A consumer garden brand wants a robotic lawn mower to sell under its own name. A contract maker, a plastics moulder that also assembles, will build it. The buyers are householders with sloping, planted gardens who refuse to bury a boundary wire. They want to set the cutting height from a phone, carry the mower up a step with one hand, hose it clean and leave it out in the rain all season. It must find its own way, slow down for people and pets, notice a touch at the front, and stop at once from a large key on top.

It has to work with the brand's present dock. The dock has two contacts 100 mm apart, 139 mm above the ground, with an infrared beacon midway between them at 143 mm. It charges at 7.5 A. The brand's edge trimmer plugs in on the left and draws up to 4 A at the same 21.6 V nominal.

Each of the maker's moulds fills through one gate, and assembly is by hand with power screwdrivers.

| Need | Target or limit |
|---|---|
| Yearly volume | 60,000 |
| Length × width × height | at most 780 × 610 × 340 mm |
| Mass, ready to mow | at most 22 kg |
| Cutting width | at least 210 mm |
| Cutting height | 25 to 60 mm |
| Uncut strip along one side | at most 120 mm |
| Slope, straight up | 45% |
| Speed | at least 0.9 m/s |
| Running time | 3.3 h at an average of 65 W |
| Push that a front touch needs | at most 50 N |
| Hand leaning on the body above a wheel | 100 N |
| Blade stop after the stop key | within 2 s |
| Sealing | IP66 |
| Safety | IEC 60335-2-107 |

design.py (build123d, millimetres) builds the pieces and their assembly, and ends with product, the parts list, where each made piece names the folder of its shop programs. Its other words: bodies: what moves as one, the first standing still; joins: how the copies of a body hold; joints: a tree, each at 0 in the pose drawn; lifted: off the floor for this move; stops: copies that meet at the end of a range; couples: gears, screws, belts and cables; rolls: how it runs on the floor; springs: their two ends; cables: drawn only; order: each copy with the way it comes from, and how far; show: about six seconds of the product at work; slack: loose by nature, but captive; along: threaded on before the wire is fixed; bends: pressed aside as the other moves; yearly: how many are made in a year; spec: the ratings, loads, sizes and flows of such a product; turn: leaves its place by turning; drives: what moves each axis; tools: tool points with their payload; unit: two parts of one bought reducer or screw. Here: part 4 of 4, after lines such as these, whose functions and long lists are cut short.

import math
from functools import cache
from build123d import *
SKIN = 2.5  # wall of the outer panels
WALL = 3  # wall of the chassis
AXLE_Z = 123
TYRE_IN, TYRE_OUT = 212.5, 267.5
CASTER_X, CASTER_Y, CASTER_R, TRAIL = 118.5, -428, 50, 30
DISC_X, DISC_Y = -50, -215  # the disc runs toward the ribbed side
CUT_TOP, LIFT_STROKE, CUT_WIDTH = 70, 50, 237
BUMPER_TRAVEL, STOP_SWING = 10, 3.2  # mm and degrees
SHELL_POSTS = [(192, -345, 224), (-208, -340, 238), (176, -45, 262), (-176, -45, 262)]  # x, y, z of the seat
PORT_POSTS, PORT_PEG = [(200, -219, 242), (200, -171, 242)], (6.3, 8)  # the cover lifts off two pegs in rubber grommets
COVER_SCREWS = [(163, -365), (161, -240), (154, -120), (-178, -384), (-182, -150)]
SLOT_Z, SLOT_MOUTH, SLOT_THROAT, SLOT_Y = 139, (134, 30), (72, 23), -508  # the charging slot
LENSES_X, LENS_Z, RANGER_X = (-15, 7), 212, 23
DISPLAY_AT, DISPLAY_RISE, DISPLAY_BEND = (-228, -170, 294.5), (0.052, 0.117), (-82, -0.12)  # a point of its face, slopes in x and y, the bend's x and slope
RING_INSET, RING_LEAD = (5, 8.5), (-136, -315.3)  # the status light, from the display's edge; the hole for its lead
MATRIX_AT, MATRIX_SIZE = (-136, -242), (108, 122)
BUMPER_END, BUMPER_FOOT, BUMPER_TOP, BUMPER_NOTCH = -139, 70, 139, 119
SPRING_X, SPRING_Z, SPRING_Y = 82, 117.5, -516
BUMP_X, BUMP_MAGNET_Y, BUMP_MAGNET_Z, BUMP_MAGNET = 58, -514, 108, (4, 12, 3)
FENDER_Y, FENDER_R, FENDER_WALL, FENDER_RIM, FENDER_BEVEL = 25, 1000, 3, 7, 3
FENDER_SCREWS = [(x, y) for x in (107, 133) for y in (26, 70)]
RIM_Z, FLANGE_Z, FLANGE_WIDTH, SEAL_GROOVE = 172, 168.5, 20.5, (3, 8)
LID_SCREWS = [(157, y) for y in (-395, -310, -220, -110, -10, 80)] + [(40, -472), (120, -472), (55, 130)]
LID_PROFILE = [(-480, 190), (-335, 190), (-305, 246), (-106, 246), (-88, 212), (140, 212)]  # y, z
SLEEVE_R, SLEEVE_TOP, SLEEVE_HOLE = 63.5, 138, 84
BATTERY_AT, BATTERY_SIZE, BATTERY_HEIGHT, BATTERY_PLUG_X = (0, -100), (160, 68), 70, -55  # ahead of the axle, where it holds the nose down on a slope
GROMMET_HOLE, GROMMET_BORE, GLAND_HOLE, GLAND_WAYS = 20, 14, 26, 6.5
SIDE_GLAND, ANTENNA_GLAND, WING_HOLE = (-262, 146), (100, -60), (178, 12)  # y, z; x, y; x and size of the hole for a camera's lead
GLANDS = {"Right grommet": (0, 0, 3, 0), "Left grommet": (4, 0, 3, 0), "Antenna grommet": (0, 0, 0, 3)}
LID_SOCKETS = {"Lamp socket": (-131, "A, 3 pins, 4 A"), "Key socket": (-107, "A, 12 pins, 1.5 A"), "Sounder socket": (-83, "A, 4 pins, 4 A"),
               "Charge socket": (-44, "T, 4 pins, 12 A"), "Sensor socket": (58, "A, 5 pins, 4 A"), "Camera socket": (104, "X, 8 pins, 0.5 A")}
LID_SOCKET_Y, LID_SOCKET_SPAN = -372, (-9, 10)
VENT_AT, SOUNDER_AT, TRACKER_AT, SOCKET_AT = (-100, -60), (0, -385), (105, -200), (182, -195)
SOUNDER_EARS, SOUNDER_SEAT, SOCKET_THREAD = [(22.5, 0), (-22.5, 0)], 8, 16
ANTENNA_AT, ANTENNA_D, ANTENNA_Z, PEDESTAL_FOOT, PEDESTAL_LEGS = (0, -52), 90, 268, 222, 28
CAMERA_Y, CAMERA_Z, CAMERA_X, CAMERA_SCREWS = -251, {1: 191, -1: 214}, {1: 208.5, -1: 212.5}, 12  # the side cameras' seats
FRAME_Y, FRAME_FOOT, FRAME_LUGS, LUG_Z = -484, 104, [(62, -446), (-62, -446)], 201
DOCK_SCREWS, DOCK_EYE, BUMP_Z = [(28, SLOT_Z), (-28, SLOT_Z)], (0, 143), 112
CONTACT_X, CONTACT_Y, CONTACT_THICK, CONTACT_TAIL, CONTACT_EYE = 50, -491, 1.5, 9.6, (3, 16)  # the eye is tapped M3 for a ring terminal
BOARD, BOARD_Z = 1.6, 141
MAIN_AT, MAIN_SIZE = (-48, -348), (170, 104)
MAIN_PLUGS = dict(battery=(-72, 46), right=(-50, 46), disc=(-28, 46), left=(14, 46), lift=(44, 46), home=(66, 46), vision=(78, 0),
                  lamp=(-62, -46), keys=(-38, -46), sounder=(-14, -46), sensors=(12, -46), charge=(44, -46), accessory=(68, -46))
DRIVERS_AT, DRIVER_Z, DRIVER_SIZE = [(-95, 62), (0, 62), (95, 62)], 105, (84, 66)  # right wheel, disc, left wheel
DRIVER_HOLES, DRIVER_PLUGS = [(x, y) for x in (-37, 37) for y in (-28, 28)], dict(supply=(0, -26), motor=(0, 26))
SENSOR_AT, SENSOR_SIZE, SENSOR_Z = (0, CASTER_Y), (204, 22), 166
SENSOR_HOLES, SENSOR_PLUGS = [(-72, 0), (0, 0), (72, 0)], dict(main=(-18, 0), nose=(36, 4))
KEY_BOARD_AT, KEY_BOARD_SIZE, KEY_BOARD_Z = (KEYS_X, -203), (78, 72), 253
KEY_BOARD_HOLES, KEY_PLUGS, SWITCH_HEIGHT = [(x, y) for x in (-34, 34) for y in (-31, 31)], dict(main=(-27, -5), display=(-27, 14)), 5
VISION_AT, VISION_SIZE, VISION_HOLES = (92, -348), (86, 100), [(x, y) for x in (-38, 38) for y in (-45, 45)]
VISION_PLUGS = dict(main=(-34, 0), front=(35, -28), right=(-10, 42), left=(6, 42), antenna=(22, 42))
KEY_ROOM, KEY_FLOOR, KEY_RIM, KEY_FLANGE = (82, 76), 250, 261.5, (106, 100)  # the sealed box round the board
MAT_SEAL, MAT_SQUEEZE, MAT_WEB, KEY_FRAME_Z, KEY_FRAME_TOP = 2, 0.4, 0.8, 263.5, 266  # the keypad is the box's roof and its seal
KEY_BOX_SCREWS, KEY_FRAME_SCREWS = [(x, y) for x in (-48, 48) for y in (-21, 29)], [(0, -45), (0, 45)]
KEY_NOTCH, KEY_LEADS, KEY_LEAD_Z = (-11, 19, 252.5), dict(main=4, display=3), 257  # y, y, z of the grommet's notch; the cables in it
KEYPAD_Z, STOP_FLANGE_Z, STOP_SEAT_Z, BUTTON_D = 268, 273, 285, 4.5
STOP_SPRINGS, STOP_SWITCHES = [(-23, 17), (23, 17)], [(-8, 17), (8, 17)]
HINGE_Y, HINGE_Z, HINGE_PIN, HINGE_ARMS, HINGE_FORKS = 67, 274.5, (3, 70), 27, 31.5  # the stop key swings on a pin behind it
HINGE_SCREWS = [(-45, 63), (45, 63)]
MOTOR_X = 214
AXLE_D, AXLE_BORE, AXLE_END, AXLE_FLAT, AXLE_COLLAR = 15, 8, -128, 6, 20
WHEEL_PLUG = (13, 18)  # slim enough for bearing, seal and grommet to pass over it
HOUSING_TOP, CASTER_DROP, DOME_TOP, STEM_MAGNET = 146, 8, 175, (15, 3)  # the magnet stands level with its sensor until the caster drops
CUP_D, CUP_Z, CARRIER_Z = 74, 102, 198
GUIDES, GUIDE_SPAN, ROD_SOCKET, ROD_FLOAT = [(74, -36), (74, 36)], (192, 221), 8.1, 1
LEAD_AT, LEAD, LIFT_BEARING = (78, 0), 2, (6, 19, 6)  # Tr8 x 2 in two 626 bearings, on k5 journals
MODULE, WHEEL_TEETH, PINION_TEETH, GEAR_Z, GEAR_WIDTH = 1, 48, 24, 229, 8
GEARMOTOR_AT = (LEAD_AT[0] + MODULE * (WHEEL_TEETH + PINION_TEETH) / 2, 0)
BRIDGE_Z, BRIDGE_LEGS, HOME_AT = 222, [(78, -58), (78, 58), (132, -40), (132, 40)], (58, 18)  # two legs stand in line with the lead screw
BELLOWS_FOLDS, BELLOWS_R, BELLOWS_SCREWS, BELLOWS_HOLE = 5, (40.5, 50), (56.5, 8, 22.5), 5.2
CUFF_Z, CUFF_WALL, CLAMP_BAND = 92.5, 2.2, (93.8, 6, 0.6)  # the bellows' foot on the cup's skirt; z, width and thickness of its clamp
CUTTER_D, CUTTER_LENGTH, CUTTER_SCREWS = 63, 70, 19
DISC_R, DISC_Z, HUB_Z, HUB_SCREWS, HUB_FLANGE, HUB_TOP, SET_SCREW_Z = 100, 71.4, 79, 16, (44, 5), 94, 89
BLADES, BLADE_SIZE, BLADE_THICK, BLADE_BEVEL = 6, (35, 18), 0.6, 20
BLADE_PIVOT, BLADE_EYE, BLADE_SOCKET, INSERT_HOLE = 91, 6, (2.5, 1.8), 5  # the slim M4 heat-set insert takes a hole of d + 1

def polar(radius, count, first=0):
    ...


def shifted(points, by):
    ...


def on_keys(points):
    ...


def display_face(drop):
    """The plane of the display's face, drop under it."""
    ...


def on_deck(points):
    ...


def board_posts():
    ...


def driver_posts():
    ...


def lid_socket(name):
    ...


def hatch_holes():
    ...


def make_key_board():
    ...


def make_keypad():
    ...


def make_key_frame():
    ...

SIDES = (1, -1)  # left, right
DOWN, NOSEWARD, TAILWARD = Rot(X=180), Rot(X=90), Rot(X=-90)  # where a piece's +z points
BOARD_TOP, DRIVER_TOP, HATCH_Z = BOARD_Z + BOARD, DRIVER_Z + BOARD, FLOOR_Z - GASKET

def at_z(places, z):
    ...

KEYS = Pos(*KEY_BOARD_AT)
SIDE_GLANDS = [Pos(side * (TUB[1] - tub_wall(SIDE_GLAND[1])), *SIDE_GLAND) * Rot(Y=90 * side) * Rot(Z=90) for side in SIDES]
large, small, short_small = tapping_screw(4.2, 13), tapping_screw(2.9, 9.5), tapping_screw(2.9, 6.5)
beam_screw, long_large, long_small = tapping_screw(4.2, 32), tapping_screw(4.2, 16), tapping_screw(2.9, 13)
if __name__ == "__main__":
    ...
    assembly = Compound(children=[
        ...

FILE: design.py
        KEYS * Pos(Z=KEY_BOARD_Z) * make_key_board(),  # Key board-1
        *[KEYS * p * short_small for p in at_z(KEY_BOARD_HOLES, KEY_BOARD_Z + BOARD)],  # Key screw
        KEYS * make_keypad(),  # Keypad-1
        KEYS * make_key_frame(),  # Key frame-1
        *[KEYS * p * small for p in at_z(KEY_FRAME_SCREWS, KEY_FRAME_TOP)],  # Seal screw
        *[KEYS * p * DOWN * long_small for p in at_z(KEY_BOX_SCREWS, KEY_RIM - SKIN)],  # Box screw
        *[KEYS * p * DOWN * small for p in at_z(HINGE_SCREWS, KEY_FRAME_Z)],  # Hinge screw
    ])


# ================================================================ product
GREY, SLATE, BLACK, ORANGE, GRAPHITE = "#565d6a plastic", "#333438 plastic", "#19191b plastic", "#f4461c plastic", "#48484b plastic"
UP, DOWNWARD, LEFT, RIGHT, NOSE_WAY, TAIL_WAY = [0, 0, 1], [0, 0, -1], [1, 0, 0], [-1, 0, 0], [0, -1, 0], [0, 1, 0]
HUB_MOTOR = "frameless outer-rotor brushless motor 146 x 22, 21.6 V, 7 N m, Hall sensors"
CUTTER = "brushless motor 63 x 70, 21.6 V, 120 W, 2800 rpm, two 608 bearings, Hall sensors"
GEARMOTOR = "planetary gear motor 28 mm, 24 V, 60 rpm, 0.6 N m, Hall encoder"
LEAD_SET, CRIMP_RING = "lead screw Tr8 x 2 with machined ends and flanged nut", "crimp ring terminal M3, red, 0.5-1.5 mm2"
SEALED_6002, SEALED_608, SEALED_626 = "ball bearing 6002-2RS, 15 x 32 x 9", "ball bearing 608-2RS, 8 x 22 x 7", "ball bearing 626-2RS, 6 x 19 x 6"
HALL_SWITCH = dict(bought="sealed omnipolar Hall switch 6 x 18, 3.3 V, on at 15 mT, off at 10 mT", material="PA6", finish=BLACK, grams=4)
OUTDOORS = dict(finish="stainless steel")  # machine screws outside the sealed tub
PLAIN_BUSH = dict(bought="flanged plain bush 8 x 10 x 10, flange 15, plastic", material="filled pa6 with solid lubricant", finish="dark grey plastic", grams=0.55)


def made(name, material, finish, **more):
    return {name: dict(folder=name.lower().replace(" ", "_"), material=material, finish=finish, **more)}


def standard(size, *names, **more):
    return {name: {"bought": size, **more} for name in names}


def unit(bought, material, finish, grams, **more):
    return dict(bought=bought, material=material, finish=finish, grams=grams, **more)


def tapped(d, pitch, places, z0, z1):
    return [{"male": False, "d": d, "pitch": pitch, "from": [*at, z0], "to": [*at, z1]} for at in places]


def copies(name, count, first=1):
    return [f"{name}-{k}" for k in range(first, first + count)]


def share(name, count, k):
    """The k-th set of count copies."""
    return copies(name, count, count * (k - 1) + 1)


def put(names, way=None, travel=30, **more):
    return {"put": [names] if isinstance(names, str) else names, **({"from": way, "travel": travel} if way else {}), **more}


def rings(name, k):
    return [f"{name} inner-{k}", f"{name} outer-{k}"]


def wheel_steps(k):
    out, back_in = (LEFT, RIGHT) if k == 1 else (RIGHT, LEFT)
    return {"group": f"wheel {k}", "steps": [
        put(f"Axle-{k}"), put(f"Axle key-{k}", UP), put(f"Stator carrier-{k}", out), put(f"Wheel stator-{k}", back_in, 170), put(f"Wheel plug-{k}", back_in),
        {"group": f"rotor {k}", "steps": [put(f"Motor shell-{k}"), put(rings("Hub bearing", 2 * k), back_in, 50), put(f"Wheel rotor-{k}", back_in, 50)]},
        put(f"@rotor {k}", out, 50),
        {"group": f"motor cover {k}", "steps": [put(f"Motor cover-{k}"), put(rings("Hub bearing", 2 * k - 1), out), put(f"Hub seal-{k}", back_in),
                                                put(f"Motor O ring-{k}", out)]},
        put(f"@motor cover {k}", back_in, 170), put(share("Motor screw", 6, k), back_in),
        put(f"Rim-{k}", out, 60), put(share("Rim screw", 6, k), out, 60), put(f"Tyre-{k}", out, 60), put(f"Wheel cap-{k}", out),
        put(share("Cap screw", 5, k), back_in, 60)]}


def caster_steps(k):
    return [{"group": f"stem {k}", "steps": [
                put(f"Caster housing-{k}"), put(f"Stem bush-{2 * k - 1}", UP), put(f"Stem bush-{2 * k}", DOWNWARD),
                {"group": f"arm {k}", "steps": [put(f"Caster arm-{k}"), put(f"Collar-{2 * k - 1}", UP, 60), put(f"Collar-{2 * k}", LEFT, 60)]},
                put(f"@arm {k}", DOWNWARD, 60), put(f"Stem nut-{k}", UP), put(f"Stem magnet-{k}", UP)]},
            put(f"@stem {k}", DOWNWARD, 60), put(share("Housing screw", 2, k), DOWNWARD),
            {"group": f"roller {k}", "steps": [put(f"Caster half-{2 * k - 1}"), put(f"Caster half-{2 * k}", RIGHT), put(rings("Caster bearing", 2 * k - 1), LEFT),
                                               put(f"Caster spacer-{k}", RIGHT, 45), put(rings("Caster bearing", 2 * k), RIGHT)]},
            put(f"@roller {k}", LEFT, 55), put(f"Shim-{k}", LEFT), put(f"Axle nut-{k}", LEFT), put(f"Hub plug-{k}", LEFT)]


def cable(d, corners, body="chassis", finish="black rubber"):
    """A cable along straight runs, bent to three diameters' radius at each corner."""
    points = [Vector(p) for p in corners]
    ways = [(b - a).normalized() for a, b in zip(points, points[1:])]
    through = [(points[0], ways[0])]
    for point, before, after in zip(points[1:], ways, ways[1:]):
        lead = 3.1 * d * math.tan(math.radians(before.get_angle(after)) / 2)
        through += [(point - before * lead, before), (point + after * lead, after)]
    through.append((points[-1], ways[-1]))
    through = [t for k, t in enumerate(through) if k == 0 or (t[0] - through[k - 1][0]).length > 0.3]
    return {"d": d, "finish": finish, "through": [[body, [round(v, 2) for v in p], [round(v, 4) for v in way]] for p, way in through]}


def rise(board, plug, top, z, base=BOARD_TOP):
    """From the top of a plug straight up to z."""
    x, y = shifted([plug], board)[0]
    return [(x, y, base + top), (x, y, z)]


def from_main(name, z, top=7):
    return rise(MAIN_AT, MAIN_PLUGS[name], top, z)


def to_vision(name, z):
    return rise(VISION_AT, VISION_PLUGS[name], 8, z, BOARD_Z)[::-1]


def to_driver(k, z):
    return rise(DRIVERS_AT[k], DRIVER_PLUGS["supply"], 10, z, DRIVER_TOP)[::-1]


def to_socket(name, z):
    """From under a lid socket up into its tail."""
    return [(*lid_socket(name), z), (*lid_socket(name), LID_PROFILE[0][1] - WALL + LID_SOCKET_SPAN[0])]


def into_socket(name, z, aside=(0, 0)):
    """From above down into a lid socket's mouth."""
    at = shifted([aside], lid_socket(name))[0]
    return [(*at, z), (*at, LID_PROFILE[0][1] - WALL + LID_SOCKET_SPAN[1] - 0.5)]


def service_loop(start, name, turn, z):
    """Toward the tail and back to a lid socket: slack for lifting the lid by a hand's width."""
    x, _, level = start[-1]
    return start + [(x, turn, level), (lid_socket(name)[0], turn, z)] + to_socket(name, z)


def side_way(side, way, x0, x1):
    """Through a grommet in the tub's side."""
    spot = (SIDE_GLANDS[side < 0] * Pos(*polar(GLAND_WAYS, 4)[way])).position
    return [(side * x0, spot.Y, spot.Z), (side * x1, spot.Y, spot.Z)]


def camera_lead(side):
    """From a side camera down through the wing, and into the tub."""
    x, z, way = side * (CAMERA_X[side] + 1), CAMERA_Z[side] + 12, side_way(side, 2, WING_HOLE[0], 118)
    return [(x, CAMERA_Y, z), (x, CAMERA_Y, z + 12), (*way[0][:2], z + 12)] + way


def over_flange(x, z):
    """From the nose round the edge of the lid's flange, and up onto its deck."""
    return [(x, -483, 160), (x, -483, 177), (x, -469, 187), (x, -469, z)]


def wheel_leads(side):
    """From the driver to the plug on the axle's end, and from there through the axle to the stator."""
    bore, terminal, end = AXLE_Z - 1.4, side * (MOTOR_X + 16.2), MOTOR_X + AXLE_END
    return [cable(5, rise(DRIVERS_AT[1 + side], DRIVER_PLUGS["motor"], 10, 156, DRIVER_TOP)
                  + [(side * 30, 0, 156), (side * 30, 0, AXLE_Z), (side * (end - WHEEL_PLUG[1] + 6), 0, AXLE_Z)]),
            cable(5, [(side * (end + 10), 0, bore), (terminal, 0, bore), (terminal, 0, AXLE_Z + 22)])]


def cutter_lead():
    lead = cable(5, rise(DRIVERS_AT[1], DRIVER_PLUGS["motor"], 10, 204, DRIVER_TOP) + [(-20, -110, 204), (-30, -140, 212)])
    lead["through"] += [["deck", [DISC_X + 4, DISC_Y + 32, 232], [-0.2, -1, 0]], ["deck", [DISC_X, DISC_Y, 204], DOWNWARD],
                        ["deck", [DISC_X, DISC_Y, CUP_Z + WALL + CUTTER_LENGTH], DOWNWARD]]
    return lead


def from_keys(name, x):
    """From a plug of the key board out through the box's grommet."""
    mouth, y = on_keys([KEY_PLUGS[name]])[0]
    return [(mouth - 4, y, KEY_LEAD_Z), (x, y, KEY_LEAD_Z)]


MATRIX_PLUG = (display_face(4.65).location * Pos(0, -32, -6)).position
RING_PLUG = Vector(*RING_LEAD, display_face(3.15).origin.Z + DISPLAY_RISE[1] * (RING_LEAD[1] - MATRIX_AT[1]))
RING_OUTPUT = (display_face(4.65).location * Pos(0, -54, -BOARD)).position
NOSE_PLUG = shifted([SENSOR_PLUGS["nose"]], SENSOR_AT)[0]
SOCKETS = [f"{name}-1" for name in LID_SOCKETS]
LOWER_BUSHES, UPPER_BUSHES = ["Guide bush-2", "Guide bush-4"], ["Guide bush-1", "Guide bush-3"]

product = {
    "name": "Robotic lawn mower",
    "yearly": 60000,
    "pieces": {
        **made("Tub", "PP-GF30", SLATE), **made("Lid", "PP-GF30", SLATE), **made("Main seal", "silicone", "light grey rubber"),
        **made("Battery hatch", "PP-GF30", SLATE), **made("Hatch gasket", "foam", "black foam"), **made("Antenna pedestal", "ABS", SLATE),
        **made("Shell", "ASA", GREY), **made("Port cover", "ASA", GREY), **made("Rear cover", "ASA", GRAPHITE), **made("Top cover", "ASA", GRAPHITE),
        **made("Hoop tray", "ASA", BLACK),
        **made("Left fender", "ASA", GREY), **made("Right fender", "ASA", GREY), **made("Nose panel", "ASA", GREY), **made("Nose frame", "PA6-GF30", BLACK),
        **made("Bezel", "PC", BLACK), **made("Light bar", "PC", "white plastic"), **made("Charging block", "PA6-GF30", SLATE),
        **made("Charging contact", "phosphor bronze", "nickel"),
        **made("Display housing", "PC-ABS", "#151517 plastic"), **made("Display lens", "PC", "#121216 plastic"), **made("Light guide", "PC", "#5b86ff plastic"),
        **made("Camera hood", "PC-ABS", SLATE), **made("Stop key", "ASA", "#e82848 plastic"), **made("Keypad", "silicone", "dark grey rubber"),
        **made("Stop spring", "stainless steel 304", "steel"), **made("Key box", "PP-GF30", SLATE), **made("Key frame", "PA6-GF30", BLACK),
        **made("Bumper", "PP", ORANGE), **made("Bumper bush", "acetal (POM)", BLACK), **made("Bumper spring", "stainless steel 304", "steel"),
        **made("Axle beam", "aluminium 6063-T6", "aluminium"), **made("Axle clamp", "structural steel S355", "zinc steel"), **made("Axle", "steel C45", "zinc steel"),
        **made("Stator carrier", "aluminium A380", "aluminium"), **made("Motor shell", "aluminium A380", "black paint"),
        **made("Motor cover", "aluminium A380", "black paint"),
        **made("Rim", "PP-GF30", BLACK), **made("Tyre", "TPU", ORANGE), **made("Wheel cap", "ASA", "#2e2e30 plastic"),
        **made("Caster housing", "PA6-GF30", BLACK), **made("Caster arm", "structural steel S355", "blackened steel"), **made("Caster half", "PP", BLACK),
        **made("Collar", "mild steel S235", "blackened steel"), **made("Caster spacer", "aluminium 6061-T6", "aluminium"),
        **made("Lift bridge", "PA6-GF30", BLACK), **made("Lift wheel", "acetal (POM)", "white plastic"), **made("Lift pinion", "acetal (POM)", "white plastic"),
        **made("Motor cup", "PA6-GF30", SLATE), **made("Bellows", "rubber EPDM", "black rubber"), **made("Bellows ring", "PP-GF30", SLATE),
        **made("Blade guard", "PP", BLACK),
        **made("Disc hub", "aluminium 6061-T6", "aluminium"), **made("Disc", "PA6-GF30", BLACK), **made("Disc cover", "PP", BLACK),
        **made("Blade", "stainless steel 420", "steel"), **made("Blade screw", "cold-heading steel C10C", "zinc steel"),
        **made("Main board", "FR4", "green"), **made("Driver board", "FR4", "green"), **made("Sensor board", "FR4", "green"), **made("Key board", "FR4", "green"),
        **made("Heat sink", "aluminium 6063-T6", "black anodised aluminium"),
        **standard("TAPPING 4.2x13", "Lid screw", "Pedestal screw", "Housing screw", "Bridge screw", "Frame screw", "Shell screw"),
        **standard("TAPPING 4.2x16", "Hatch screw", "Bumper screw", "Fender screw", "Tray screw"), **standard("TAPPING 4.2x32", "Beam screw"),
        **standard("TAPPING 2.9x9.5", "Board screw", "Cap screw", "Nut screw", "Guard screw", "Nose screw", "Cover screw", "Sounder screw", "Magnet screw"),
        **standard("TAPPING 2.9x9.5", "Seal screw", "Hinge screw"), **standard("TAPPING 2.9x6.5", "Key screw"),
        **standard("TAPPING 2.9x13", "Camera screw", "Bellows screw", "Dock screw", "Box screw"),
        # Machine screws and blade screws are fitted with a locking patch on their threads, which isn't listed
        **standard("ISO4762 M5x20", "Clamp bolt"),
        **standard("ISO7380 M4x10", "Motor screw", "Rim screw", "Cutter screw", **OUTDOORS), **standard("ISO7380 M4x8", "Disc screw", **OUTDOORS),
        **standard("ISO7380 M4x12", "Centre screw", **OUTDOORS),
        **standard("ISO7380 M3x8", "Lift motor screw"), **standard("ISO4026 M4x5", "Set screw", **OUTDOORS), **standard("ISO7040 M8", "Stem nut", "Axle nut"),
        **standard("INSERT M4x6", "Blade insert"), **standard("ISO2338 3x70", "Hinge pin"), **standard("ISO7380 M3x4", "Terminal screw", **OUTDOORS),
        **standard("ISO7380 M3x6", "Pinion screw"), **standard("ISO7089 M3", "Pinion washer"), **standard("NYLON M3", "Magnet washer"),
        **standard("NYLON M4", "Sealing washer"),
        **standard("MAGNET 6x3", "Home magnet"), **standard("MAGNET 15x3", "Stem magnet"),
        "Bump magnet": unit("ring magnet 12 x 4 x 3, magnetised along, neodymium", "neodymium magnet", "nickel", 2.26),
        "Axle key": unit("parallel key DIN 6885 A 5 x 5 x 10", "steel C45", "steel", 1.8),
        "Wheel plug": unit("keyed round 9-pole motor plug 13 x 18 with potted lead, 3 x 15 A and 6 signals", "PA6", BLACK, 6),
        "Ring terminal": unit(CRIMP_RING, "copper, tinned", "tin", 0.42), "Terminal sleeve": unit(CRIMP_RING, "pvc", "red plastic", 0.08),
        "Bellows clamp": unit("stepless ear clamp 78 x 6, stainless", "stainless steel", "steel", 7.5),
        "Peg grommet": unit("rubber grommet for a 9 mm hole, 9 x 6, 3 mm panel", "rubber", "black rubber", 0.4),
        "Box grommet": unit("split slide-in grommet 30 x 9, for cables of 4 + 3 mm", "rubber", "black rubber", 1.9),
        **{name: unit(f"circular connector M12 {coding}, sealed, panel, rear mount", "brass and PA6", "nickel", 15,
                      threads=[{"male": True, "d": SOCKET_THREAD, "pitch": 1.5, "from": [0, 0, 0], "to": [0, 0, LID_SOCKET_SPAN[1]]}])
           for name, (_, coding) in LID_SOCKETS.items()},
        "Lid nut": unit("panel nut M16 x 1.5, 19 x 3", "brass", "nickel", 2.8, threads=tapped(SOCKET_THREAD, 1.5, [(0, 0)], 0, 3)),
        "Push on ring": unit("toothed push-on clip for a 6 mm shaft, 15 x 1.3", "spring steel", "zinc steel", 0.3, flexible=True),
        "Hub bearing inner": unit(SEALED_6002, "steel", "steel", 10), "Hub bearing outer": unit(SEALED_6002, "steel", "steel", 20),
        "Caster bearing inner": unit(SEALED_608, "steel", "steel", 4), "Caster bearing outer": unit(SEALED_608, "steel", "steel", 8),
        "Lift bearing inner": unit(SEALED_626, "steel", "steel", 2.5), "Lift bearing outer": unit(SEALED_626, "steel", "steel", 6),
        "Motor O ring": unit("O-ring 142 x 2, NBR", "rubber", "black rubber", 2),
        "Hub seal": unit("rotary shaft seal 15 x 26 x 7, type A, nbr", "rubber", "black rubber", 5.5),
        "Cutter seal": unit("rotary shaft seal 8 x 22 x 7, type A, nbr", "rubber", "black rubber", 4),
        "Stem bush": PLAIN_BUSH, "Guide bush": PLAIN_BUSH, "Home switch": HALL_SWITCH, "Bump switch": HALL_SWITCH,
        "Shim": unit("shim ring 8 x 12 x 1", "steel", "steel", 0.5),
        "Hub plug": unit("barbed rubber plug for a 23.5 mm hole", "rubber", "black rubber", 2),
        "Guide rod": unit("hardened and ground shaft 8 x 99", "steel", "steel", 39),
        "Axle grommet": unit("rubber grommet for a 20 mm hole, 20 x 14, 3 mm panel", "rubber", "black rubber", 2),
        **{name: unit(f"split sealing grommet for a 26 mm hole, for cables of {' + '.join(str(d) for d in ways if d)} mm", "rubber", "black rubber", 5)
           for name, ways in GLANDS.items()},
        "Pressure vent": unit("snap-in membrane vent for a 12 mm hole", "PA6", BLACK, 2),
        "Wheel stator": unit(HUB_MOTOR, "electrical steel and copper", "copper", 1500),
        "Wheel rotor": unit(HUB_MOTOR, "steel and NdFeB", "steel", 510),
        "Cutting motor": unit(CUTTER, "steel and aluminium", "steel", 850, threads=tapped(4, 0.7, polar(CUTTER_SCREWS, 4), 0, 8)),
        "Cutting motor shaft": unit(CUTTER, "steel", "steel", 26, threads=tapped(4, 0.7, [(0, 0)], HUB_Z - CUP_Z - 2 * WALL, HUB_Z - CUP_Z - 2 * WALL + 9)),
        "Lift motor": unit(GEARMOTOR, "steel and zinc", "steel", 180, threads=tapped(3, 0.5, polar(11, 4, 45), 0, -5.5)),
        "Lift motor shaft": unit(GEARMOTOR, "steel C45", "steel", 5.3),
        "Lead screw": unit(LEAD_SET, "stainless steel", "steel", 33, threads=tapped(3, 0.5, [(0, 0)], GEAR_Z + GEAR_WIDTH, GEAR_Z + GEAR_WIDTH - 7)),
        "Lead nut": unit(LEAD_SET, "brass", "brass", 13),
        "Battery": unit("lithium-ion battery pack 21.6 V 10 Ah, 6S2P, with protection board and thermistor", "cells in PC-ABS", BLACK, 1500),
        "Battery pad": unit("self-adhesive foam pad 100 x 50 x 3", "foam", "black foam", 2),
        "Vision computer": unit("vision computer module with RTK receiver, IMU, 4G, Wi-Fi and Bluetooth, 12 V 8 W", "FR4", "green", 85),
        "Front camera": unit("sealed camera module with time-of-flight sensor, 5 V", "PC and glass", "grey plastic", 45),
        "Side camera": unit("sealed wide-angle camera module, 5 V", "PC and glass", BLACK, 12),
        "Sensor window": unit("toughened cover glass 94 x 29 x 1.5", "glass", "clear", 10),
        "Side window": unit("cover glass 13 x 1", "glass", "clear", 0.3),

        "Satellite antenna": unit("dual-band GNSS antenna 90 x 24", "ASA and ceramic", "#d8d2c4 plastic", 160),
        "Sounder": unit("sealed alarm sounder 36 x 22, 12 V 1 W", "ABS", BLACK, 25),
        "Accessory socket": unit("sealed right-angle 6-pole socket M16, 24 V 5 A", "PA6", BLACK, 18,
                                 threads=[{"male": True, "d": SOCKET_THREAD, "pitch": 1.5, "from": [0, 0, 0], "to": [0, 0, -10]}]),
        "Socket nut": unit("lock nut M16 x 1.5", "PA6", BLACK, 1.3, threads=tapped(SOCKET_THREAD, 1.5, [(0, 0)], 0, 5)),
        "Dock receiver": unit("sealed infrared receiver 6 x 10, 3.3 V", "PC", BLACK, 2),
        "Dot matrix": unit("potted LED dot-matrix display module 108 x 122 with an output for the status light, 5 V 2 W", "FR4", BLACK, 70),
        "LED strip": unit("self-adhesive LED strip, 12 V 3 W", "polyimide, potted in polyurethane", "white plastic", 8),
        "Status light": unit("self-adhesive blue LED strip, 3 wide, 5 V 0.5 W", "polyimide, potted in polyurethane", "#5b86ff plastic", 2.5),
    },
    "bodies": {
        "chassis": ["Tub-1"],
        **{f"{side} wheel": [f"{name}-{k}" for name in ("Motor shell", "Motor cover", "Wheel rotor", "Hub seal", "Motor O ring", "Rim", "Tyre", "Wheel cap")]
           + share("Hub bearing outer", 2, k) + share("Motor screw", 6, k) + share("Rim screw", 6, k) + share("Cap screw", 5, k)
           for k, side in ((1, "left"), (2, "right"))},
        **{f"{side} caster": [f"{name}-{k}" for name in ("Caster arm", "Stem nut", "Stem magnet", "Caster spacer", "Shim", "Axle nut")]
           + share("Collar", 2, k) + share("Caster bearing inner", 2, k) for k, side in ((1, "left"), (2, "right"))},
        **{f"{side} caster wheel": [f"Hub plug-{k}"] + share("Caster half", 2, k) + share("Caster bearing outer", 2, k) for k, side in ((1, "left"), (2, "right"))},
        "deck": ["Motor cup-1", "Lead nut-1", "Home magnet-1", "Cutter seal-1", "Cutting motor-1", "Blade guard-1", "Bellows-1", "Bellows clamp-1",
                 *copies("Guide bush", 4), *copies("Nut screw", 2), *copies("Sealing washer", 4), *copies("Cutter screw", 4), *copies("Guard screw", 4)],
        "lift screw": ["Lead screw-1", "Lift pinion-1", "Pinion washer-1", "Pinion screw-1", *copies("Lift bearing inner", 2)],
        "lift motor": ["Lift motor shaft-1", "Lift wheel-1", "Push on ring-1"],
        "disc": ["Disc-1", "Cutting motor shaft-1", "Disc hub-1", "Set screw-1", "Disc cover-1", "Centre screw-1", *copies("Disc screw", 3),
                 *copies("Blade insert", BLADES), *copies("Blade screw", BLADES)],
        **{f"blade {k}": [f"Blade-{k}"] for k in range(1, BLADES + 1)},
        "bumper": ["Bumper-1", *copies("Bump magnet", 2), *copies("Magnet washer", 2), *copies("Magnet screw", 2)],
        "stop key": ["Stop key-1"],
    },
    "joins": [
        *[[a, b, "press"] for k in (1, 2) for a, b in (
            (f"Stator carrier-{k}", f"Axle-{k}"), (f"Wheel stator-{k}", f"Stator carrier-{k}"), (f"Axle key-{k}", f"Axle-{k}"),
            ("Port cover-1", f"Peg grommet-{k}"), (f"Hub seal-{k}", f"Motor cover-{k}"),
            (f"Hub bearing outer-{2 * k - 1}", f"Motor cover-{k}"), (f"Hub bearing outer-{2 * k}", f"Motor shell-{k}"), (f"Tyre-{k}", f"Rim-{k}"),
            (f"Hub plug-{k}", f"Caster half-{2 * k - 1}"), (f"Lift bearing inner-{k}", "Lead screw-1"))],
        *[[a, b, "press"] for k in (1, 2) for n in (2 * k - 1, 2 * k) for a, b in (
            (f"Stem bush-{n}", f"Caster housing-{k}"), (f"Caster bearing outer-{n}", f"Caster half-{n}"),
            (f"Guide bush-{n}", "Motor cup-1"))],
        *[[a, b, "press"] for a, b in (("Lift bearing outer-1", "Tub-1"), ("Lift bearing outer-2", "Lift bridge-1"), ("Cutter seal-1", "Motor cup-1"))],
        ["Push on ring-1", "Lift motor shaft-1", "clamp"], ["Bellows clamp-1", "Bellows-1", "clamp"],
        *[[collar, f"Caster arm-{k}", "weld"] for k in (1, 2) for collar in share("Collar", 2, k)],  # on the side toward the bend
        *[[insert, "Disc-1", "press"] for insert in copies("Blade insert", BLADES)],  # knurled inserts, set in hot
        *[[f"Caster half-{2 * k - 1}", f"Caster half-{2 * k}", "weld"] for k in (1, 2)],  # ultrasonic; the bead that melts isn't drawn
        *[[a, b, "glue"] for k in (1, 2) for a, b in ((f"Wheel rotor-{k}", f"Motor shell-{k}"), (f"Stem magnet-{k}", f"Caster arm-{k}"),
                                                      (f"Side window-{k}", f"Camera hood-{k}"), (f"Wheel plug-{k}", f"Axle-{k}"), (f"Bump switch-{k}", "Nose frame-1"))],
        # The heat sink is bonded with a conducting adhesive; pads and the LED strip stick by their own backing
        *[[a, b, "glue"] for a, b in (("Home magnet-1", "Motor cup-1"), ("Sensor window-1", "Bezel-1"), ("Light bar-1", "Bezel-1"), ("LED strip-1", "Light bar-1"),
                                      ("Display lens-1", "Display housing-1"), ("Light guide-1", "Display housing-1"), ("Dot matrix-1", "Display housing-1"),
                                      ("Satellite antenna-1", "Antenna pedestal-1"), ("Battery pad-1", "Battery-1"), ("Heat sink-1", "Vision computer-1"),
                                      ("Home switch-1", "Lift bridge-1"), ("Dock receiver-1", "Charging block-1"), ("Status light-1", "Display housing-1"))],
        ["Pressure vent-1", "Lid-1", "snap"],
        *[[copy, "Tub-1", "snap"] for copy in ("Left grommet-1", "Right grommet-1", *copies("Peg grommet", 2))], ["Antenna grommet-1", "Lid-1", "snap"],
    ],
    "joints": [
        *[{"name": f"{side} wheel", "type": "hinge", "on": "chassis", "moves": f"{side} wheel", "at": [k * (TYRE_IN + TYRE_OUT) / 2, 0, AXLE_Z], "axis": LEFT}
          for k, side in ((1, "left"), (-1, "right"))],
        # A caster swivels without end; its range is one whole turn
        *[{"name": f"{side} caster", "type": "turn-slide", "on": "chassis", "moves": f"{side} caster", "at": [k * CASTER_X, CASTER_Y, 135], "axis": UP,
           "range": {"slide": [-CASTER_DROP, 0], "turn": [-180, 180]}, "lifted": True} for k, side in ((1, "left"), (-1, "right"))],
        *[{"name": f"{side} caster wheel", "type": "hinge", "on": f"{side} caster", "moves": f"{side} caster wheel", "at": [k * CASTER_X, CASTER_Y + TRAIL, CASTER_R],
           "axis": LEFT} for k, side in ((1, "left"), (-1, "right"))],
        {"name": "lift", "type": "slide", "on": "chassis", "moves": "deck", "at": [*on_deck(GUIDES)[0], CARRIER_Z], "axis": UP, "range": [-LIFT_STROKE, 0]},
        {"name": "lift screw", "type": "hinge", "on": "chassis", "moves": "lift screw", "at": [*on_deck([LEAD_AT])[0], GEAR_Z], "axis": UP},
        {"name": "lift motor", "type": "hinge", "on": "chassis", "moves": "lift motor", "at": [*on_deck([GEARMOTOR_AT])[0], BRIDGE_Z], "axis": UP},
        {"name": "disc", "type": "hinge", "on": "deck", "moves": "disc", "at": [DISC_X, DISC_Y, CUP_Z + WALL], "axis": DOWNWARD},
        *[{"name": f"blade {k}", "type": "hinge", "on": "disc", "moves": f"blade {k}", "at": [*at, CUT_TOP], "axis": UP, "slack": True}
          for k, at in enumerate(on_deck(polar(BLADE_PIVOT, BLADES)), 1)],
        {"name": "bumper", "type": "slide", "on": "chassis", "moves": "bumper", "at": [0, -280, BUMPER_TOP], "axis": TAIL_WAY, "range": [0, BUMPER_TRAVEL]},
        {"name": "stop key", "type": "hinge", "on": "chassis", "moves": "stop key", "at": [*on_keys([(0, HINGE_Y)])[0], HINGE_Z], "axis": LEFT, "range": [0, STOP_SWING]},
    ],
    "stops": [
        {"joint": "lift", "at": 0, "between": ["Guide bush-1", "Lift bridge-1"]}, {"joint": "lift", "at": -LIFT_STROKE, "between": ["Guide bush-2", "Tub-1"]},
        {"joint": "bumper", "at": 0, "between": ["Bumper-1", "Bumper bush-1"]}, {"joint": "bumper", "at": BUMPER_TRAVEL, "between": ["Bumper-1", "Bumper bush-1"]},
        {"joint": "stop key", "at": 0, "between": ["Stop key-1", "Top cover-1"]}, {"joint": "stop key", "at": STOP_SWING, "between": ["Stop key-1", "Key frame-1"]},
        *[{"joint": f"{side} caster.slide", "at": at, "between": pair} for k, side in ((1, "left"), (2, "right"))
          for at, pair in ((0, [f"Collar-{2 * k - 1}", f"Stem bush-{2 * k}"]), (-CASTER_DROP, [f"Stem nut-{k}", f"Stem bush-{2 * k - 1}"]))],
    ],
    "couples": [
        {"follows": "lift screw", "drive": "lift", "ratio": -360 / LEAD, "between": ["Lead screw-1", "Lead nut-1"], "unit": True},
        {"follows": "lift motor", "drive": "lift screw", "ratio": -PINION_TEETH / WHEEL_TEETH, "between": ["Lift wheel-1", "Lift pinion-1"]},
    ],
    "springs": [
        {"copy": "Bellows-1", "from": ["chassis", [DISC_X, DISC_Y, SLEEVE_TOP - WALL]],
         "to": ["deck", [DISC_X, DISC_Y, CUFF_Z]]},
        *[{"copy": f"Bumper spring-{k}", "from": ["chassis", [x, FRAME_Y, SPRING_Z]], "to": ["bumper", [x, SPRING_Y, SPRING_Z]]}
          for k, x in ((1, SPRING_X), (2, -SPRING_X))],
        *[{"copy": f"Stop spring-{k}", "from": ["chassis", [*at, KEY_FRAME_TOP]], "to": ["stop key", [*at, STOP_SEAT_Z]]} for k, at in enumerate(on_keys(STOP_SPRINGS), 1)],
    ],
    "bends": [["Keypad-1", "Stop key-1"]],
    "rolls": {"along": NOSE_WAY, "wheels": [["left wheel", "Tyre-1"], ["right wheel", "Tyre-2"], ["left caster wheel", "Caster half-1", "Caster half-2"],
                                            ["right caster wheel", "Caster half-3", "Caster half-4"]]},
    "drives": [
        *[{"joint": f"{side} wheel", "by": [f"Wheel stator-{k}", f"Wheel rotor-{k}"], "rated": 7, "peak": 14, "speed": 466, "brake": False}
          for k, side in ((1, "left"), (2, "right"))],
        {"joint": "lift", "by": ["Lift motor-1", "Lift motor shaft-1"], "rated": 200, "peak": 300, "speed": 3.6, "brake": False},
        {"joint": "disc", "by": ["Cutting motor-1", "Cutting motor shaft-1"], "rated": 0.4, "peak": 0.8, "speed": 16800, "brake": False},
    ],
    "tools": [{"on": "Disc-1", "at": [DISC_X, DISC_Y, CUT_TOP], "payload_kg": 0}],
    # Rails. VBAT: the battery's 21.6 V through the main board's 30 A fuse; the nose contacts charge it with 7.5 A through a diode.
    # VDRIVE (28 A peak): VBAT through the main board's solid-state contactor; it alone feeds the three drivers' bridges, the lift and the accessory socket (5 A fuse).
    # +12V (3 A) and +5V (3 A): step-down converters on the main board. +3V3 (0.5 A): its linear regulator.
    # The OK key or the dock switches the converters on, and the controller holds them on; switched off, all rails but VBAT are dead and the pack gives 0.3 mA.
    # Wheel motors (4 A rated, 8 A peak) and cutting motor (6 A, 12 A peak): one driver board each, fed with VDRIVE, +12V, a serial line, FAULT and RUN by an
    # 8-core cable; another takes three phases and the Hall lines to the motor. Lift motor (0.35 A, 0.53 A peak) and its encoder: H-bridge on the main board.
    # Home switch: main board. Caster lift sensors, bump switches and dock receiver: sensor board. Cameras and satellite antenna: vision computer (+12V).
    # Light bar and sounder: switched on the main board. Keys and dot matrix: key board. Status light: dot matrix.
    # The stop key opens two normally closed loops, as does a broken core or a loose plug, and each clears a latch of its own. One latch opens the contactor; the
    # other drops RUN, and the drivers then short the windings to brake wheels and disc. Both are set only while OK is held. The controller can open the contactor
    # too (lifted, tilted, reset). It slows down for what the cameras see, and limits the wheels' acceleration by the slope.
    "cables": [
        cable(7, [(BATTERY_PLUG_X, BATTERY_AT[1], HATCH_Z + BATTERY_HEIGHT + 8), (BATTERY_PLUG_X, BATTERY_AT[1], 230), (BATTERY_PLUG_X, -146, 230),
                  (-130, -146, 230), (-130, -146, 150), (-130, -195, 150), (-130, -230, 186), (-130, -256, 186)]
              + from_main("battery", 186, 11)[::-1], finish="red rubber"),  # its loop lets the pack out of the bay to be unplugged
        cable(6, from_main("right", 198, 10) + [(-118, -250, 198), (-118, -20, 198)] + to_driver(0, 198)),
        cable(6, from_main("disc", 176, 10) + [(-110, -250, 176), (-110, -40, 176)] + to_driver(1, 176)),
        cable(6, from_main("left", 188, 10) + [(20, -288, 188), (116, -288, 188), (116, -20, 188)] + to_driver(2, 188)),
        *wheel_leads(1), *wheel_leads(-1), cutter_lead(),
        cable(4, from_main("lift", 170) + [(62, -286, 170), (64, -250, 146), (64, DISC_Y - 13.85, 146)]),
        cable(2.5, [(*on_deck([HOME_AT])[0], BRIDGE_Z + 4), (*on_deck([HOME_AT])[0], 239), (-10, DISC_Y, 239), (-10, -286, 239)] + from_main("home", 205)[::-1]),
        cable(4, from_main("vision", 163) + to_vision("main", 163)),
        cable(3, from_main("sensors", 183.5) + rise(SENSOR_AT, SENSOR_PLUGS["main"], 6, 183.5, SENSOR_Z + BOARD)[::-1]),
        # through the tub's sides
        cable(3, camera_lead(-1) + [(-90, -289, 147), (46, -290, 147), (62, -290, 163)] + to_vision("right", 163)),
        cable(3, camera_lead(1) + [(118, side_way(1, 2, 0, 0)[0][1], 166)] + to_vision("left", 166)),
        cable(4, from_main("accessory", 178) + [(134, -394, 178), (134, -330, 178), (100, -276, 178), side_way(1, 0, 100, 0)[0], *side_way(1, 0, 100, 165)[1:],
                                                (SOCKET_AT[0], -230, 140), (*SOCKET_AT, 140), (*SOCKET_AT, FLANGE_Z - 10)]),
        # from the boards to the lid's sockets
        cable(3, service_loop(from_main("lamp", 159.5), "Lamp socket", -334, 168)),
        cable(4, service_loop(from_main("keys", 162.5) + [(-78, -362, 162.5)], "Key socket", -330, 165)),
        cable(3, service_loop(from_main("sounder", 160), "Sounder socket", -318, 168)),
        cable(5, service_loop(from_main("charge", 168.5, 10), "Charge socket", -318, 162), finish="red rubber"),
        cable(3, service_loop([(NOSE_PLUG[0], NOSE_PLUG[1] + 4, SENSOR_Z + BOARD + 2.4)], "Sensor socket", -322, 168)),
        cable(3, service_loop(to_vision("front", 168)[::-1], "Camera socket", -322, 168)),
        # from the lid's sockets to nose and body
        *[cable(3, [(side * (CONTACT_X + 9), CONTACT_Y + CONTACT_EYE[1], SLOT_Z + 2.4), (side * 76, CONTACT_Y + CONTACT_EYE[1], SLOT_Z + 2.4)] + over_flange(side * 76, 212)
                + [(side * 76, -420, 214 + 4 * side)] + into_socket("Charge socket", 214 + 4 * side, (1.6 * side, 0)), finish=colour)
          for side, colour in ((1, "red rubber"), (-1, "black rubber"))],
        *[cable(2.5, [(side * BUMP_X, FRAME_Y + WALL + 1, BUMP_Z), (side * BUMP_X, -471, BUMP_Z), (side * 88, -471, BUMP_Z), (side * 88, -471, 142)]
                + over_flange(side * 88, 208) + [(side * 88, -410, 218 - 6 * side), (58 + 15 * side, -400, 218 - 6 * side)]
                + into_socket("Sensor socket", 218 - 6 * side, (1.5 * side, 1))) for side in SIDES],
        cable(2.5, [(DOCK_EYE[0], SLOT_Y + 1, DOCK_EYE[1]), (DOCK_EYE[0], -469, DOCK_EYE[1]), (36, -467, 149), (82, -467, 149)] + over_flange(82, 208)
              + [(82, -420, 208)] + into_socket("Sensor socket", 208, (0, -1.6))),
        cable(3, [(20, FRAME_Y + 16, LENS_Z), (20, -440, LENS_Z), (60, -432, 229)] + into_socket("Camera socket", 229)),
        cable(3, [(-80, -490.5, 233.5), (-80, -472, 233.5), (-110, -430, 222)] + into_socket("Lamp socket", 222)),
        cable(3, [(*SOUNDER_AT, LID_PROFILE[0][1] + 22), (*SOUNDER_AT, 231)] + into_socket("Sounder socket", 231)),
        cable(4, from_keys("main", -52) + [(-52, -290, 254), (-52, -335, 250), (60, -345, 250), (60, -415, 240), (-107, -415, 238)]
              + into_socket("Key socket", 238)),  # its loop lets the body be lifted and unplugged
        cable(3, from_keys("display", -75) + [(MATRIX_PLUG.X, -220, KEY_LEAD_Z), (MATRIX_PLUG.X, MATRIX_PLUG.Y, KEY_LEAD_Z), tuple(MATRIX_PLUG)]),
        cable(2, [tuple(RING_PLUG), (*RING_LEAD, 269.5), (RING_OUTPUT.X, RING_OUTPUT.Y, 270.5), tuple(RING_OUTPUT)]),
        cable(3, [(*ANTENNA_AT, ANTENNA_Z), (*ANTENNA_AT, 238), (ANTENNA_GLAND[0], ANTENNA_GLAND[1] - GLAND_WAYS, 238), (ANTENNA_GLAND[0], ANTENNA_GLAND[1] - GLAND_WAYS, 196),
                  (130, -110, 196), (130, -270, 196)] + to_vision("antenna", 196)),
    ],
    "order": [
        put("Tub-1"), put("Axle grommet-1", LEFT), put("Axle grommet-2", RIGHT), put("Left grommet-1", LEFT), put("Right grommet-1", RIGHT),
        put(copies("Peg grommet", 2), UP), put("Accessory socket-1", UP), put("Socket nut-1", DOWNWARD),
        *[step for k, out, way in ((1, LEFT, RIGHT), (2, RIGHT, LEFT)) for step in (
            {"group": f"camera {k}", "steps": [put(f"Camera hood-{k}"), put(f"Side window-{k}", out), put(f"Side camera-{k}", way)]}, put(f"@camera {k}", out),
            put(share("Camera screw", 2, k), way))],
        put("Axle beam-1", UP, 100), put(copies("Beam screw", 6), UP, 60),
        wheel_steps(1), put("@wheel 1", LEFT, 160), wheel_steps(2), put("@wheel 2", RIGHT, 160), put(copies("Axle clamp", 2), UP, 60),
        put(copies("Clamp bolt", 8), UP, 60),
        *caster_steps(1), *caster_steps(2),
        put(copies("Guide rod", 2), UP, 60),
        {"group": "deck", "steps": [
            put("Motor cup-1"), put(UPPER_BUSHES, UP), put(LOWER_BUSHES, DOWNWARD), put("Home magnet-1", UP),
            put(["Cutting motor-1", "Cutting motor shaft-1"], UP, 150), put(copies("Sealing washer", 4), DOWNWARD), put(copies("Cutter screw", 4), DOWNWARD),
            put("Cutter seal-1", DOWNWARD), put("Disc hub-1", DOWNWARD), put("Set screw-1", LEFT),
            put(["Lead screw-1", "Lead nut-1"], UP, 100), put(copies("Nut screw", 2), UP),
            # Each bearing is pressed on by its inner ring, with the screw's other end on an anvil
            put(rings("Lift bearing", 2), UP), put(rings("Lift bearing", 1), DOWNWARD)]},
        put("@deck", UP, 190),
        {"group": "lift drive", "steps": [put("Lift bridge-1"), put("Home switch-1", UP),
                                          put(["Lift motor-1", "Lift motor shaft-1"], DOWNWARD, 100),
                                          put(copies("Lift motor screw", 4), UP), put("Lift wheel-1", UP), put("Push on ring-1", UP)]},
        put("@lift drive", UP, 110), put(copies("Bridge screw", len(BRIDGE_LEGS)), UP, 110), put("Lift pinion-1", UP), put("Pinion washer-1", UP), put("Pinion screw-1", UP),
        put("Bellows-1", DOWNWARD, 70), put("Bellows clamp-1", DOWNWARD), put("Bellows ring-1", DOWNWARD, 70), put(copies("Bellows screw", BELLOWS_SCREWS[1]), DOWNWARD, 70),
        *[put(names, UP, 60) for k in (1, 2, 3) for names in (f"Driver board-{k}", share("Board screw", len(DRIVER_HOLES), k))],
        put(["Main board-1", "Sensor board-1", "Vision computer-1"], UP, 60),
        put(copies("Board screw", len(board_posts()) + len(SENSOR_HOLES), len(driver_posts()) + 1), UP, 60), put("Heat sink-1", UP, 60),
        put("Main seal-1", UP, 100),
        {"group": "lid", "steps": [put("Lid-1"), put("Antenna grommet-1", UP), put(SOCKETS, DOWNWARD), put(copies("Lid nut", len(SOCKETS)), UP), put("Pressure vent-1", UP),
                                   put("Sounder-1", UP), put(copies("Sounder screw", 2), UP), put("Antenna pedestal-1", UP),
                                   put(copies("Pedestal screw", 3), UP, 70), put("Satellite antenna-1", UP)]},
        put("@lid", UP, 100), put(copies("Lid screw", 2 * len(LID_SCREWS)), UP, 100),
        {"group": "battery", "steps": [put("Battery-1"), put("Battery pad-1", UP)]}, put("@battery", DOWNWARD, 90),
        put("Hatch gasket-1", DOWNWARD), put("Battery hatch-1", DOWNWARD), put(copies("Hatch screw", len(hatch_holes())), DOWNWARD),
        {"group": "nose", "steps": [
            put("Nose frame-1"), put(copies("Charging contact", 2), NOSE_WAY, 50),
            *(put([f"Ring terminal-{k}", f"Terminal sleeve-{k}"], UP, 20) for k in (1, 2)), put(copies("Terminal screw", 2), UP, 20),
            put(copies("Bump switch", 2), TAIL_WAY), put("Front camera-1", TAIL_WAY, 50), put(copies("Nose screw", 2, 5), TAIL_WAY),
            {"group": "bezel", "steps": [put("Bezel-1"), put("Sensor window-1", NOSE_WAY), put("Light bar-1", UP), put("LED strip-1", TAIL_WAY)]},
            put("@bezel", NOSE_WAY, 100), put(copies("Nose screw", 2, 3), TAIL_WAY), put("Nose panel-1", NOSE_WAY, 130), put(copies("Nose screw", 2), TAIL_WAY, 60),
            {"group": "dock", "steps": [put("Charging block-1"), put("Dock receiver-1", TAIL_WAY)]}, put("@dock", NOSE_WAY, 50),
            put(copies("Dock screw", 2), NOSE_WAY, 50)]},
        put("@nose", NOSE_WAY, 100), put(copies("Frame screw", 2), UP, 60),
        {"group": "bumper", "steps": [put("Bumper-1"), put(copies("Bump magnet", 2), DOWNWARD, 50), put(copies("Magnet washer", 2), DOWNWARD, 50),
                                      put(copies("Magnet screw", 2), DOWNWARD, 50),
                                      put(copies("Bumper spring", 2), TAIL_WAY)]},
        put("@bumper", NOSE_WAY, 420), put(copies("Bumper bush", 4), DOWNWARD, 80), put(copies("Bumper screw", 4), DOWNWARD, 80),
        put("Rear cover-1", UP, 220), put(["Left fender-1", "Right fender-1"], UP, 70), put(copies("Fender screw", 2 * len(FENDER_SCREWS)), UP, 70),
        {"group": "body", "steps": [
            put("Shell-1"), put("Hoop tray-1", UP, 90),
            {"group": "top", "steps": [
                put("Top cover-1"), {"group": "stop", "steps": [put("Stop key-1"), put("Hinge pin-1", LEFT, 75)]}, put("@stop", DOWNWARD, 40),
                put(copies("Stop spring", 2), DOWNWARD, 40),
                {"group": "keys", "steps": [put("Key box-1"), put("Key board-1", UP), put(copies("Key screw", 4), UP), put("Box grommet-1", UP), put("Keypad-1", UP),
                                            put("Key frame-1", UP), put(copies("Seal screw", 2), UP)]},
                put("@keys", DOWNWARD, 40), put(copies("Box screw", 4), DOWNWARD), put(copies("Hinge screw", 2), DOWNWARD)]},
            put("@top", UP, 80), put(copies("Cover screw", len(COVER_SCREWS)), DOWNWARD),
            {"group": "display", "steps": [put("Display housing-1"), put("Dot matrix-1", DOWNWARD), put("Status light-1", UP), put("Light guide-1", UP),
                                           put("Display lens-1", UP)]},
            put("@display", UP, 170), put(copies("Cover screw", 4, len(COVER_SCREWS) + 1), DOWNWARD)]},
        put("@body", UP, 170), put(copies("Shell screw", len(SHELL_POSTS)), DOWNWARD, 200), put(copies("Tray screw", 2), UP, 100),
        put("Port cover-1", path=[[0, 0, PORT_PEG[1] + 2], [70, 0, 0]]),
        put("Blade guard-1", DOWNWARD, 50), put(copies("Guard screw", 4), DOWNWARD),
        {"group": "disc", "steps": [put("Disc-1"), put(copies("Blade insert", BLADES), DOWNWARD), put(copies("Blade", BLADES), DOWNWARD),
                                    put(copies("Blade screw", BLADES), DOWNWARD)]},
        put("@disc", DOWNWARD), put(copies("Disc screw", 3), DOWNWARD), put("Disc cover-1", DOWNWARD), put("Centre screw-1", DOWNWARD),
    ],
    "show": [
        {"move": {"lift": -40, "disc": 720}, "seconds": 1.5}, {"move": {"roll": 700, "disc": 2880}, "seconds": 2.5, "steady": True},
        {"move": {"bumper": BUMPER_TRAVEL, "disc": 3060}, "seconds": 0.3},
        {"move": {"roll": 450, "bumper": 0, "disc": 3780, "left caster.turn": 180, "right caster.turn": 180}, "seconds": 1.2},
        {"move": {"lift": 0, "stop key": STOP_SWING, "disc": 3960}, "seconds": 1},
    ],
    "spec": {"size": [550, 698, 307], "grams": 19800, "volts": 21.6, "watts": 65, "ip": 66, "run_hours": 3.3,
             # hanging from the hoop, in line with its centre of mass; a hand on a fender; the lift at its peak force
             "loads": [{"on": "Shell-1", "newtons": 195, "way": [0, 0.76, 0.65], "at": [0, 66, 300]},
                   {"on": "Left fender-1", "newtons": 100, "way": DOWNWARD, "at": [228, FENDER_Y, 267]},
                       {"on": "Lift bridge-1", "newtons": 300, "way": UP, "at": [*on_deck([LEAD_AT])[0], BRIDGE_Z]}]},
}
